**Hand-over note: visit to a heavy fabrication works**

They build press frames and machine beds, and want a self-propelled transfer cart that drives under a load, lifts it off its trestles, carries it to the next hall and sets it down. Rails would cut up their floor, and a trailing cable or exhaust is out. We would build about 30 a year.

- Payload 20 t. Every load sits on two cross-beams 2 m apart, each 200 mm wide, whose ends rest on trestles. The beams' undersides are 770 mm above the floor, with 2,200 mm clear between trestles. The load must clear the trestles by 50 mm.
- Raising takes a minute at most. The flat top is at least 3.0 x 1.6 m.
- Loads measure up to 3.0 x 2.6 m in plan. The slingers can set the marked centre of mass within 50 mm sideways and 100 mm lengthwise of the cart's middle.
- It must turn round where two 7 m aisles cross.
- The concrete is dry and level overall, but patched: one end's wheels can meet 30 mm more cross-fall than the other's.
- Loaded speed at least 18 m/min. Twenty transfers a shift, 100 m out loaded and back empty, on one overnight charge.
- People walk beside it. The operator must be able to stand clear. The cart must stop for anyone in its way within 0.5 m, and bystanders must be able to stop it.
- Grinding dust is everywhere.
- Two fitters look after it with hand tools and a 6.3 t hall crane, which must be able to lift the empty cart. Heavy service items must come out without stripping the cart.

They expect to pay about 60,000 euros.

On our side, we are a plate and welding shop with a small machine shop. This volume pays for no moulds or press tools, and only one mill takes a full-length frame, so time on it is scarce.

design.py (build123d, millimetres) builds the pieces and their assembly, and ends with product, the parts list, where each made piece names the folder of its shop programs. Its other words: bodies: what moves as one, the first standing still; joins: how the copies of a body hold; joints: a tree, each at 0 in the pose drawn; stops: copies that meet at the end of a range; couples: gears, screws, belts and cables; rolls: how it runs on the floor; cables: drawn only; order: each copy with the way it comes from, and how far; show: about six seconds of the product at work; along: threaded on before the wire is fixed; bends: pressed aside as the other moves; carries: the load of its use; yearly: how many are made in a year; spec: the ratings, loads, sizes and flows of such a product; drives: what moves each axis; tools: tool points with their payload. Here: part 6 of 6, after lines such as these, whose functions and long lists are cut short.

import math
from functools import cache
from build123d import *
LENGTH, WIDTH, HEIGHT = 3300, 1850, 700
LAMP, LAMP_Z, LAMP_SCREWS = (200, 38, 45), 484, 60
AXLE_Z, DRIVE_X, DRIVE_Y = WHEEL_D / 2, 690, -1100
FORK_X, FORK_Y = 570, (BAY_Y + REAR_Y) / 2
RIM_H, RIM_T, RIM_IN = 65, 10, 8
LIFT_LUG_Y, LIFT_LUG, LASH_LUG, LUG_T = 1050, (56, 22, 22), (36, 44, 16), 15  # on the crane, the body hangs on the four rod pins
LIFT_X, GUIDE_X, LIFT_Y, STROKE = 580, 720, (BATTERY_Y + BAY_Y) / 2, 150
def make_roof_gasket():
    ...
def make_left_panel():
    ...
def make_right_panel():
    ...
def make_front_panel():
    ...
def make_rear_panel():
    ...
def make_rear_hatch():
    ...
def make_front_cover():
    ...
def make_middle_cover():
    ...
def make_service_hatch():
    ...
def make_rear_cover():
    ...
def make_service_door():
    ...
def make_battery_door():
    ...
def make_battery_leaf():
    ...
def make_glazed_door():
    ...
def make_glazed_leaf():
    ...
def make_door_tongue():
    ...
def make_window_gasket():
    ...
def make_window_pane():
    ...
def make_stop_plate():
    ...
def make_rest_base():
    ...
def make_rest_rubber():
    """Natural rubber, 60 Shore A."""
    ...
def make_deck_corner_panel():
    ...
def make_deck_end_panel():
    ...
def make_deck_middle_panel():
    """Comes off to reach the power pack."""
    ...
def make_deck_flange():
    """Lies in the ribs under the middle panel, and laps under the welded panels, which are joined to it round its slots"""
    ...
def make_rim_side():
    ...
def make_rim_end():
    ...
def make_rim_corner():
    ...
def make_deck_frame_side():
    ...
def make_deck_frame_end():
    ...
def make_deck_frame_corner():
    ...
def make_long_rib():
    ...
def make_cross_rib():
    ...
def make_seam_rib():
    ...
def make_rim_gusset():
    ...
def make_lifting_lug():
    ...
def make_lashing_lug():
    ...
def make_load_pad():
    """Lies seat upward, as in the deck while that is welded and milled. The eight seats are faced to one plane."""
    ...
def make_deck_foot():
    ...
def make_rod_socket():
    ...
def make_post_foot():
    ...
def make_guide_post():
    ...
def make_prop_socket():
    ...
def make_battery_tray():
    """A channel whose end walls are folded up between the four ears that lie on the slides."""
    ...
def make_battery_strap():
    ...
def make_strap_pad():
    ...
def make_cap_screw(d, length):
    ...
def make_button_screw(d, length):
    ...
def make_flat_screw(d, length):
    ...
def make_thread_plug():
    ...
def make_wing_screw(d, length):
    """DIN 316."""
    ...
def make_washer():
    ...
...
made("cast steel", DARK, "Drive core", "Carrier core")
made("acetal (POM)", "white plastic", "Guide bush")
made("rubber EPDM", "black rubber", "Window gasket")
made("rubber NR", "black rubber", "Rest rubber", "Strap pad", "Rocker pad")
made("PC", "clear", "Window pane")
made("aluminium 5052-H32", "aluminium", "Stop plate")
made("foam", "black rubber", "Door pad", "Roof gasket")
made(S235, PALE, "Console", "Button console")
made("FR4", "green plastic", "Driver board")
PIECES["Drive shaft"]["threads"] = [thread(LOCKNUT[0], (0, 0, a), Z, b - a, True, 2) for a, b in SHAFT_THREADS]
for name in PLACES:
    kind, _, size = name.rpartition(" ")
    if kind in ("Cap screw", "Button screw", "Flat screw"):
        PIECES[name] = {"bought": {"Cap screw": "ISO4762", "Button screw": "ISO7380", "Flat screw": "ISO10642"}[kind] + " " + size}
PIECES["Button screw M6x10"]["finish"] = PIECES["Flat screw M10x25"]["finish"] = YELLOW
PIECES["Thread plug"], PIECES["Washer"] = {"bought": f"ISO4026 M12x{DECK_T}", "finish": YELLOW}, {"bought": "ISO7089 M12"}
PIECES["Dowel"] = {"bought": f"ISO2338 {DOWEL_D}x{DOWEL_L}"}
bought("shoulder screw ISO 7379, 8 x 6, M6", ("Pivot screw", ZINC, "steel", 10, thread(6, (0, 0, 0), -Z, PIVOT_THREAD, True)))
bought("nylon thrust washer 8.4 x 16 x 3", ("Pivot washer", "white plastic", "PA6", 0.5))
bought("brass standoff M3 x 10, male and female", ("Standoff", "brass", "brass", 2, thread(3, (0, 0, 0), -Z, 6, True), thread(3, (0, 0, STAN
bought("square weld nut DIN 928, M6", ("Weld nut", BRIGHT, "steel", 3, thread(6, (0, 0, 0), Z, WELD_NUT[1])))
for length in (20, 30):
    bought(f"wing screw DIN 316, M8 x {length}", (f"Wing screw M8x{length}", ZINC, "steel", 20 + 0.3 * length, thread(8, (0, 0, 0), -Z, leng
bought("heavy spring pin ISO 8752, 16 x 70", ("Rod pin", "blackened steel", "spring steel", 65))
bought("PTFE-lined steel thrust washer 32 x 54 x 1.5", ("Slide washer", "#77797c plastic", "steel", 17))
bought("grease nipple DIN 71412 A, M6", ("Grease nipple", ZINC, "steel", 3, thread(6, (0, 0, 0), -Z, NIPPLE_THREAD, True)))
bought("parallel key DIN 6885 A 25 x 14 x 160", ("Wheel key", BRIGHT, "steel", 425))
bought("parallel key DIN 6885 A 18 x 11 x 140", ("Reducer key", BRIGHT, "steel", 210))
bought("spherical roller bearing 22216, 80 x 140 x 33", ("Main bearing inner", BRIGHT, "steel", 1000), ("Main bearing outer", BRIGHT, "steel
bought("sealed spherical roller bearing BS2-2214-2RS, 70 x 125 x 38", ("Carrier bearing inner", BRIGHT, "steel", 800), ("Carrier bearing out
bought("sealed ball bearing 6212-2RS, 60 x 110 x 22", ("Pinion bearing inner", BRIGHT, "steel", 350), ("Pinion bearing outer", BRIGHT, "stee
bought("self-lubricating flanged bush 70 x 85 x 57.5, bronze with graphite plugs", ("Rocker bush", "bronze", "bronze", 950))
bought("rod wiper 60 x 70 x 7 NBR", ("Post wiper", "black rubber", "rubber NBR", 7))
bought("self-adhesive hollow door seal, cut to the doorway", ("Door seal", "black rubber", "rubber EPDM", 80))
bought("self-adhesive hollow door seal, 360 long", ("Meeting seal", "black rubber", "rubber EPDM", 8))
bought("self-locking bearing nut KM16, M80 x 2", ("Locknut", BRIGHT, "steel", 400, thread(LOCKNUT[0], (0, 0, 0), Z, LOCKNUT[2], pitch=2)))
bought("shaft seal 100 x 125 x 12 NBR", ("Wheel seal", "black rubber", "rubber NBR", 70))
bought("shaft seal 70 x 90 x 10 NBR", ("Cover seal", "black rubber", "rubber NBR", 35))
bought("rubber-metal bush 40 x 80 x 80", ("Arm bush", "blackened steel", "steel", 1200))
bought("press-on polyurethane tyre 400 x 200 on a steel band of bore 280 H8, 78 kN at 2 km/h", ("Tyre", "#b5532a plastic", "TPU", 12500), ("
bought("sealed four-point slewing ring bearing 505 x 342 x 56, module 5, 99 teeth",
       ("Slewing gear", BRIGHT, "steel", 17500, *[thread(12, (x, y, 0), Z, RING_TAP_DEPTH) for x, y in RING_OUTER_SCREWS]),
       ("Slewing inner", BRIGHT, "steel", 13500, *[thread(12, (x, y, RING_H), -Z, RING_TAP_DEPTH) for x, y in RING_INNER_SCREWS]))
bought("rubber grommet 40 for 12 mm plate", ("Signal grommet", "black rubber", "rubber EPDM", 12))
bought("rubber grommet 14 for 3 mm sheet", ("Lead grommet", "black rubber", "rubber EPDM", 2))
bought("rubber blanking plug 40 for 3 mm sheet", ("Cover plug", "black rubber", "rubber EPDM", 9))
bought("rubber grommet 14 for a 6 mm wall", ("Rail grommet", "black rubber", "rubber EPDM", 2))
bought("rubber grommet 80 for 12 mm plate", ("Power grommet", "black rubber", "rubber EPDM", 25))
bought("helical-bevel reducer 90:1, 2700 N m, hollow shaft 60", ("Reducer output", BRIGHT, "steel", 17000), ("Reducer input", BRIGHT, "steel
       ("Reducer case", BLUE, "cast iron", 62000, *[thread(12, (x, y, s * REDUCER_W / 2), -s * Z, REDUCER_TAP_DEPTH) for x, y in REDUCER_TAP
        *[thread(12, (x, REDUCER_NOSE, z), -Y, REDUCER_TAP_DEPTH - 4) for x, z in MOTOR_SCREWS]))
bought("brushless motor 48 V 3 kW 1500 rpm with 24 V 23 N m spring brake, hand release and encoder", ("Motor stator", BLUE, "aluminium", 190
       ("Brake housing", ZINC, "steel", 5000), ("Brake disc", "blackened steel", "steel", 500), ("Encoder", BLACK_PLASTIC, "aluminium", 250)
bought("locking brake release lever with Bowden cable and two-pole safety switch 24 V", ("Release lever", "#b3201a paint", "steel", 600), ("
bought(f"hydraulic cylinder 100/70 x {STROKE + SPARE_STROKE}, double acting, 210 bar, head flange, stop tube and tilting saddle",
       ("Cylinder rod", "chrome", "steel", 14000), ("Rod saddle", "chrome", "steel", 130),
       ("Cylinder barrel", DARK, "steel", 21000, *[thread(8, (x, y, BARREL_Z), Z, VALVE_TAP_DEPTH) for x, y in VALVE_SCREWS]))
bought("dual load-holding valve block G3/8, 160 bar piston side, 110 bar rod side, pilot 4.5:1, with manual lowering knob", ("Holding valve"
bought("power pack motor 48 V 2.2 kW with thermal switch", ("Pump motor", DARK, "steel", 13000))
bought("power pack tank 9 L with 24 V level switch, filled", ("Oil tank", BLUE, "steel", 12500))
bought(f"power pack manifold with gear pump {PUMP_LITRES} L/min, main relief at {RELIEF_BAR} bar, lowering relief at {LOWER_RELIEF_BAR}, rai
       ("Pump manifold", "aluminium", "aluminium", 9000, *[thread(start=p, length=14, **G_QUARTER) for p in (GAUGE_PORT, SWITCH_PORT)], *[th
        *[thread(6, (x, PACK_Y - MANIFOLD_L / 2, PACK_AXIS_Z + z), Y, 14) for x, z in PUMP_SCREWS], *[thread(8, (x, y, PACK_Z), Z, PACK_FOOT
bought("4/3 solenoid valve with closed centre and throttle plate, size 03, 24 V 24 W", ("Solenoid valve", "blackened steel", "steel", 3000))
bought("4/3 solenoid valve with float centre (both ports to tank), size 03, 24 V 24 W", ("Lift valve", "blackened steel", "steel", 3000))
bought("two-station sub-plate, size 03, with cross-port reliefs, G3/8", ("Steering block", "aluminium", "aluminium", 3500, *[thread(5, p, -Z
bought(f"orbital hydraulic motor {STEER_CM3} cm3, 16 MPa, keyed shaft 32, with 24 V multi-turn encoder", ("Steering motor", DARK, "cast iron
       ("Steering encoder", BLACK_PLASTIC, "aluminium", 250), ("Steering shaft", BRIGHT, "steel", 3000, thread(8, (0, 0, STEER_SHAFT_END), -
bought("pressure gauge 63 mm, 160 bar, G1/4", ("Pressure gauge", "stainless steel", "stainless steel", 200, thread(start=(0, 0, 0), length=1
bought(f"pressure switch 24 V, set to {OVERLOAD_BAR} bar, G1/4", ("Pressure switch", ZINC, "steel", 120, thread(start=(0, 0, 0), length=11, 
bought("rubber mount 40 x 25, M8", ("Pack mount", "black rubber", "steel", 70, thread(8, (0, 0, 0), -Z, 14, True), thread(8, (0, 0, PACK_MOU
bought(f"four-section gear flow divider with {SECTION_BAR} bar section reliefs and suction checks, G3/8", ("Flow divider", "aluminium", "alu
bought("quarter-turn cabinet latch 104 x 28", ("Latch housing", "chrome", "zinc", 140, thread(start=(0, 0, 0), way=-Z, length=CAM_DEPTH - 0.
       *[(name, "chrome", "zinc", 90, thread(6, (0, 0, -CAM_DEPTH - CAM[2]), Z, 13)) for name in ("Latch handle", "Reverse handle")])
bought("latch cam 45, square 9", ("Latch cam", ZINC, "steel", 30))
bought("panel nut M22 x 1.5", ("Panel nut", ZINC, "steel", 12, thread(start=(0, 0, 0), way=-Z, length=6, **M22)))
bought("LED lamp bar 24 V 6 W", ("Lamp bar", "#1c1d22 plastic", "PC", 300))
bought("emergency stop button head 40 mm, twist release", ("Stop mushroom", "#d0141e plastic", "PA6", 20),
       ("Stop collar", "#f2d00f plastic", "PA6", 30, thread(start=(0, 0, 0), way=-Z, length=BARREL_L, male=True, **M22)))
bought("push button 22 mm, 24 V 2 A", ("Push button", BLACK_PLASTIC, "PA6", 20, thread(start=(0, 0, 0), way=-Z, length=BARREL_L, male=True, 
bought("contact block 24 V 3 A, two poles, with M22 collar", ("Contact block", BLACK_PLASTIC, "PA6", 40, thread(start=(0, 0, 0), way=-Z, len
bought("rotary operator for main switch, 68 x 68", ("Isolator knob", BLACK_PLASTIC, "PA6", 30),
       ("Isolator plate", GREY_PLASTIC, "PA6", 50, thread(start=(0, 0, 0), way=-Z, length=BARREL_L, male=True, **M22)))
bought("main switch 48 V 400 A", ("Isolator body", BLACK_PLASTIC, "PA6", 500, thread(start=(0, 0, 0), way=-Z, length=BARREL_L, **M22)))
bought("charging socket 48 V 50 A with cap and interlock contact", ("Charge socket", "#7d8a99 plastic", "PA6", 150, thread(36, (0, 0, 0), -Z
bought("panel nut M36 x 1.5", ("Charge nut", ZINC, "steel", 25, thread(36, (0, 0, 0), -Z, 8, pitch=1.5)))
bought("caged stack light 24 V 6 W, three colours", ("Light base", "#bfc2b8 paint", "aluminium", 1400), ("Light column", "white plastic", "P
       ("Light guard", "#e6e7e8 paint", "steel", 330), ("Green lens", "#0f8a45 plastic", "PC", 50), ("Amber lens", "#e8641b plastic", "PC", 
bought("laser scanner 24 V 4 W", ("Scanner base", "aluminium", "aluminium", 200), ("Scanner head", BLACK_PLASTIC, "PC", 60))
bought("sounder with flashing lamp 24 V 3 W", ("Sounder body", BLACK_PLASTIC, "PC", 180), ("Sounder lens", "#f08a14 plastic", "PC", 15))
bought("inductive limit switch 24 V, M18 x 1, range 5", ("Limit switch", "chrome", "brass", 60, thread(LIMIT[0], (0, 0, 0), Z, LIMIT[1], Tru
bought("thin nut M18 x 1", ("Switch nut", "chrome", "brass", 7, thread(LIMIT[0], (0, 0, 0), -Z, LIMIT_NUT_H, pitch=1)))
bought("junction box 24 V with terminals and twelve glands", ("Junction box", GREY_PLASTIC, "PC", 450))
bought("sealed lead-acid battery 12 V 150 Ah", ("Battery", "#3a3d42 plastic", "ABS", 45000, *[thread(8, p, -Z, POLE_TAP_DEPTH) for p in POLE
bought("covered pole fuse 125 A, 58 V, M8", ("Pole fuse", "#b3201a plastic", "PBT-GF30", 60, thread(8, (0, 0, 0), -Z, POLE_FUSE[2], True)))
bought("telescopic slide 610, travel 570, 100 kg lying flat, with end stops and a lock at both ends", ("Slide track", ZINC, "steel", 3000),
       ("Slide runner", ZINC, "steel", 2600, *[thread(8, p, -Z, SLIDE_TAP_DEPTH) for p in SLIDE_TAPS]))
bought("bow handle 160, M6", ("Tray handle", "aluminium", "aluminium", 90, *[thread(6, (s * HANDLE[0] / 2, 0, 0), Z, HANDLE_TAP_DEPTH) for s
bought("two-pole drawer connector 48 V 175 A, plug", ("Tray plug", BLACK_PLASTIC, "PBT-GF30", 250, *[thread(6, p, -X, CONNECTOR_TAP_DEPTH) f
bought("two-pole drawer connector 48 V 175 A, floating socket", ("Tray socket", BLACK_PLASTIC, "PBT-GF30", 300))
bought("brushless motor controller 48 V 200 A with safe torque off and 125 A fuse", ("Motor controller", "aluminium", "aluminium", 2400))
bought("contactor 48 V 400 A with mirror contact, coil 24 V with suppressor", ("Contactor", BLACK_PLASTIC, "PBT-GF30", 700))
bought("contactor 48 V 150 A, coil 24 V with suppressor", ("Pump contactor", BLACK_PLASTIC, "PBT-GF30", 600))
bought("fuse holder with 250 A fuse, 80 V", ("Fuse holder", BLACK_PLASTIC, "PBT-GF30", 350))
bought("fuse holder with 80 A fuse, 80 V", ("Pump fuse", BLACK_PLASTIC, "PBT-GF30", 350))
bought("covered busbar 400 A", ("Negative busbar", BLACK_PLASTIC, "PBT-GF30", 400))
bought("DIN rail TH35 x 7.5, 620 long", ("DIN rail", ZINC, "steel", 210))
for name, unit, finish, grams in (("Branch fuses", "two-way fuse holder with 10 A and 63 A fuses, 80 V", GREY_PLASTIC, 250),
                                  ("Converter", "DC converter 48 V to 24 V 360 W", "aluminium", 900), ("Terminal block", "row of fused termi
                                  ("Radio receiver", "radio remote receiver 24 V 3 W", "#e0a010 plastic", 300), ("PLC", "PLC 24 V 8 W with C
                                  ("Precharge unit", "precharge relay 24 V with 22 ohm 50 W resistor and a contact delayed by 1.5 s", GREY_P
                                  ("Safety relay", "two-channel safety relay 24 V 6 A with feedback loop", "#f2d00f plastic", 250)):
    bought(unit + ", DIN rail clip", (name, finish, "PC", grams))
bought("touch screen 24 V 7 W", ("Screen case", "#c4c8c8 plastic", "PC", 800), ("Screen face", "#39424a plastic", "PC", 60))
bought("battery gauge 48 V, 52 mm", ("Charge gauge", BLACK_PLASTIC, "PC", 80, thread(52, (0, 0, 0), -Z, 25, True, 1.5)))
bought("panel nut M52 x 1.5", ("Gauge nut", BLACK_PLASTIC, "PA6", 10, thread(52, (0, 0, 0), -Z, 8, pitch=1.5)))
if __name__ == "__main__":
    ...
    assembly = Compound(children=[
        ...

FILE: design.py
        *[place * make_charge_gauge() for place in PLACES["Charge gauge"]],  # Charge gauge
        *[place * make_gauge_nut() for place in PLACES["Gauge nut"]],  # Gauge nut
        *[place * make_push_button() for place in PLACES["Push button"]],  # Push button
        *[place * make_panel_nut() for place in PLACES["Panel nut"]],  # Panel nut
        *[place * make_wing_screw(8, 20) for place in PLACES["Wing screw M8x20"]],  # Wing screw M8x20
        *[place * make_junction_box() for place in PLACES["Junction box"]],  # Junction box
        *[place * make_cap_screw(5, 16) for place in PLACES["Cap screw M5x16"]],  # Cap screw M5x16
        *[place * make_tray_socket() for place in PLACES["Tray socket"]],  # Tray socket
        *[place * make_slide_track() for place in PLACES["Slide track"]],  # Slide track
        *[place * make_slide_runner() for place in PLACES["Slide runner"]],  # Slide runner
        *[place * make_flat_screw(6, 16) for place in PLACES["Flat screw M6x16"]],  # Flat screw M6x16
        *[place * make_battery_tray() for place in PLACES["Battery tray"]],  # Battery tray
        *[place * make_weld_nut() for place in PLACES["Weld nut"]],  # Weld nut
        *[place * make_tray_plug() for place in PLACES["Tray plug"]],  # Tray plug
        *[place * make_button_screw(6, 12) for place in PLACES["Button screw M6x12"]],  # Button screw M6x12
        *[place * make_tray_handle() for place in PLACES["Tray handle"]],  # Tray handle
        *[place * make_battery() for place in PLACES["Battery"]],  # Battery
        *[place * make_battery_strap() for place in PLACES["Battery strap"]],  # Battery strap
        *[place * make_strap_pad() for place in PLACES["Strap pad"]],  # Strap pad
        *[place * make_pole_fuse() for place in PLACES["Pole fuse"]],  # Pole fuse
        *[place * make_button_screw(8, 12) for place in PLACES["Button screw M8x12"]],  # Button screw M8x12
        *[place * make_front_panel() for place in PLACES["Front panel"]],  # Front panel
        *[place * make_isolator_plate() for place in PLACES["Isolator plate"]],  # Isolator plate
        *[place * make_isolator_knob() for place in PLACES["Isolator knob"]],  # Isolator knob
        *[place * make_isolator_body() for place in PLACES["Isolator body"]],  # Isolator body
        *[place * make_button_screw(6, 10) for place in PLACES["Button screw M6x10"]],  # Button screw M6x10
        *[place * make_lamp_bar() for place in PLACES["Lamp bar"]],  # Lamp bar
        *[place * make_cap_screw(5, 20) for place in PLACES["Cap screw M5x20"]],  # Cap screw M5x20
        *[place * make_rear_panel() for place in PLACES["Rear panel"]],  # Rear panel
        *[place * make_rear_hatch() for place in PLACES["Rear hatch"]],  # Rear hatch
        *[place * make_left_panel() for place in PLACES["Left panel"]],  # Left panel
        *[place * make_stop_plate() for place in PLACES["Stop plate"]],  # Stop plate
        *[place * make_button_screw(4, 10) for place in PLACES["Button screw M4x10"]],  # Button screw M4x10
        *[place * make_stop_collar() for place in PLACES["Stop collar"]],  # Stop collar
        *[place * make_stop_mushroom() for place in PLACES["Stop mushroom"]],  # Stop mushroom
        *[place * make_contact_block() for place in PLACES["Contact block"]],  # Contact block
        *[place * make_charge_socket() for place in PLACES["Charge socket"]],  # Charge socket
        *[place * make_charge_nut() for place in PLACES["Charge nut"]],  # Charge nut
        *[place * make_right_panel() for place in PLACES["Right panel"]],  # Right panel
        *[place * make_light_base() for place in PLACES["Light base"]],  # Light base
        *[place * make_light_column() for place in PLACES["Light column"]],  # Light column
        *[place * make_light_dome() for place in PLACES["Light dome"]],  # Light dome
        *[place * make_light_guard() for place in PLACES["Light guard"]],  # Light guard
        *[place * make_light_lens() for place in PLACES["Green lens"]],  # Green lens
        *[place * make_light_lens() for place in PLACES["Amber lens"]],  # Amber lens
        *[place * make_light_lens() for place in PLACES["Red lens"]],  # Red lens
        *[place * make_door_seal() for place in PLACES["Door seal"]],  # Door seal
        *[place * make_glazed_leaf() for place in PLACES["Glazed leaf"]],  # Glazed leaf
        *[place * make_door_tongue() for place in PLACES["Door tongue"]],  # Door tongue
        *[place * make_meeting_seal() for place in PLACES["Meeting seal"]],  # Meeting seal
        *[place * make_window_gasket() for place in PLACES["Window gasket"]],  # Window gasket
        *[place * make_window_pane() for place in PLACES["Window pane"]],  # Window pane
        *[place * make_pivot_washer() for place in PLACES["Pivot washer"]],  # Pivot washer
        *[place * make_pivot_screw() for place in PLACES["Pivot screw"]],  # Pivot screw
        *[place * make_glazed_door() for place in PLACES["Glazed door"]],  # Glazed door
        *[place * make_latch_housing() for place in PLACES["Latch housing"]],  # Latch housing
        *[place * make_latch_handle(1) for place in PLACES["Latch handle"]],  # Latch handle
        *[place * make_latch_cam() for place in PLACES["Latch cam"]],  # Latch cam
        *[place * make_battery_leaf() for place in PLACES["Battery leaf"]],  # Battery leaf
        *[place * make_battery_door() for place in PLACES["Battery door"]],  # Battery door
        *[place * make_service_door() for place in PLACES["Service door"]],  # Service door
        *[place * make_latch_handle(-1) for place in PLACES["Reverse handle"]],  # Reverse handle
        *[place * make_roof_gasket() for place in PLACES["Roof gasket"]],  # Roof gasket
        *[place * make_middle_cover() for place in PLACES["Middle cover"]],  # Middle cover
        *[place * make_front_cover() for place in PLACES["Front cover"]],  # Front cover
        *[place * make_rear_cover() for place in PLACES["Rear cover"]],  # Rear cover
        *[place * make_cover_plug() for place in PLACES["Cover plug"]],  # Cover plug
        *[place * make_button_screw(6, 16) for place in PLACES["Button screw M6x16"]],  # Button screw M6x16
        *[place * make_prop_socket() for place in PLACES["Prop socket"]],  # Prop socket
        *[place * make_cap_screw(6, 35) for place in PLACES["Cap screw M6x35"]],  # Cap screw M6x35
        *[place * make_service_hatch() for place in PLACES["Service hatch"]],  # Service hatch
        *[place * make_rest_base() for place in PLACES["Rest base"]],  # Rest base
        *[place * make_cap_screw(6, 25) for place in PLACES["Cap screw M6x25"]],  # Cap screw M6x25
        *[place * make_rest_rubber() for place in PLACES["Rest rubber"]],  # Rest rubber
        *[place * make_scanner_base() for place in PLACES["Scanner base"]],  # Scanner base
        *[place * make_scanner_head() for place in PLACES["Scanner head"]],  # Scanner head
        *[place * make_sounder_body() for place in PLACES["Sounder body"]],  # Sounder body
        *[place * make_sounder_lens() for place in PLACES["Sounder lens"]],  # Sounder lens
        *[place * make_button_screw(3, 8) for place in PLACES["Button screw M3x8"]],  # Button screw M3x8
        *[place * make_long_rib() for place in PLACES["Long rib"]],  # Long rib
        *[place * make_cross_rib() for place in PLACES["Cross rib"]],  # Cross rib
        *[place * make_seam_rib() for place in PLACES["Seam rib"]],  # Seam rib
        *[place * make_deck_frame_end() for place in PLACES["Deck frame end"]],  # Deck frame end
        *[place * make_deck_frame_side() for place in PLACES["Deck frame side"]],  # Deck frame side
        *[place * make_deck_frame_corner() for place in PLACES["Deck frame corner"]],  # Deck frame corner
        *[place * make_load_pad() for place in PLACES["Load pad"]],  # Load pad
        *[place * make_deck_foot() for place in PLACES["Deck foot"]],  # Deck foot
        *[place * make_rim_gusset() for place in PLACES["Rim gusset"]],  # Rim gusset
        *[place * make_rim_end() for place in PLACES["Rim end"]],  # Rim end
        *[place * make_rim_side() for place in PLACES["Rim side"]],  # Rim side
        *[place * make_rim_corner() for place in PLACES["Rim corner"]],  # Rim corner
        *[place * make_lifting_lug() for place in PLACES["Lifting lug"]],  # Lifting lug
        *[place * make_lashing_lug() for place in PLACES["Lashing lug"]],  # Lashing lug
        *[place * make_deck_flange() for place in PLACES["Deck flange"]],  # Deck flange
        *[place * make_deck_end_panel() for place in PLACES["Deck end panel"]],  # Deck end panel
        *[place * make_deck_corner_panel() for place in PLACES["Deck corner panel"]],  # Deck corner panel
        *[place * make_rod_socket() for place in PLACES["Rod socket"]],  # Rod socket
        *[place * make_slide_washer() for place in PLACES["Slide washer"]],  # Slide washer
        *[place * make_cap_screw(10, 35) for place in PLACES["Cap screw M10x35"]],  # Cap screw M10x35
        *[place * make_guide_post() for place in PLACES["Guide post"]],  # Guide post
        *[place * make_post_foot() for place in PLACES["Post foot"]],  # Post foot
        *[place * make_cap_screw(20, 50) for place in PLACES["Cap screw M20x50"]],  # Cap screw M20x50
        *[place * make_rod_pin() for place in PLACES["Rod pin"]],  # Rod pin
        *[place * make_washer() for place in PLACES["Washer"]],  # Washer
        *[place * make_cap_screw(12, 40) for place in PLACES["Cap screw M12x40"]],  # Cap screw M12x40
        *[place * make_deck_middle_panel() for place in PLACES["Deck middle panel"]],  # Deck middle panel
        *[place * make_flat_screw(10, 25) for place in PLACES["Flat screw M10x25"]],  # Flat screw M10x25
        *[place * make_thread_plug() for place in PLACES["Thread plug"]],  # Thread plug
    ])

PAYLOAD_KG, SPIN_ANGLE = 20000, round(math.degrees(math.atan((FORK_Y - DRIVE_Y) / FORK_X)))
DECK_PANELS = [f"{piece}-{k + 1}" for piece in ("Deck middle panel", "Deck end panel", "Deck corner panel") for k in range(len(PLACES[piece]))]

product = {
    "name": "Trackless 20 t transfer cart with lifting deck",
    "yearly": 30,
    "pieces": PIECES,
    "bodies": BODIES,
    "joins": JOINS,
    "joints": JOINTS,
    "stops": STOPS,
    "couples": COUPLES,
    "bends": BENDS,
    "drives": DRIVES,
    "tools": [{"on": "Deck middle panel-1", "at": [0, 0, HEIGHT], "payload_kg": PAYLOAD_KG}],
    "rolls": {"along": [0, 1, 0], "wheels": TYRES},
    "cables": CABLES,
    "order": ORDER,
    "carries": [{"on": DECK_PANELS, "newtons": round(PAYLOAD_KG * 9.81)}],
    "show": [{"move": {"roll": 900}, "seconds": 1.2}, {"move": {"lift": STROKE}, "seconds": 1.2}, {"light": True, "seconds": 0.4},
             {"move": {"left steering": -SPIN_ANGLE, "right steering": SPIN_ANGLE}, "seconds": 0.6}, {"move": {"left steering": 0, "right steering": 0}, "seconds": 0.6},
             {"move": {"roll": -300}, "seconds": 1.2}, {"move": {"lift": 0}, "seconds": 1}],
    "spec": {"size": [WIDTH + 2 * (LIFT_LUG[0] - RIM_IN), LENGTH + 2 * (LAMP[2] - 5), HEIGHT], "volts": 48, "watts": 6000,
             "grams": 5000000},
}
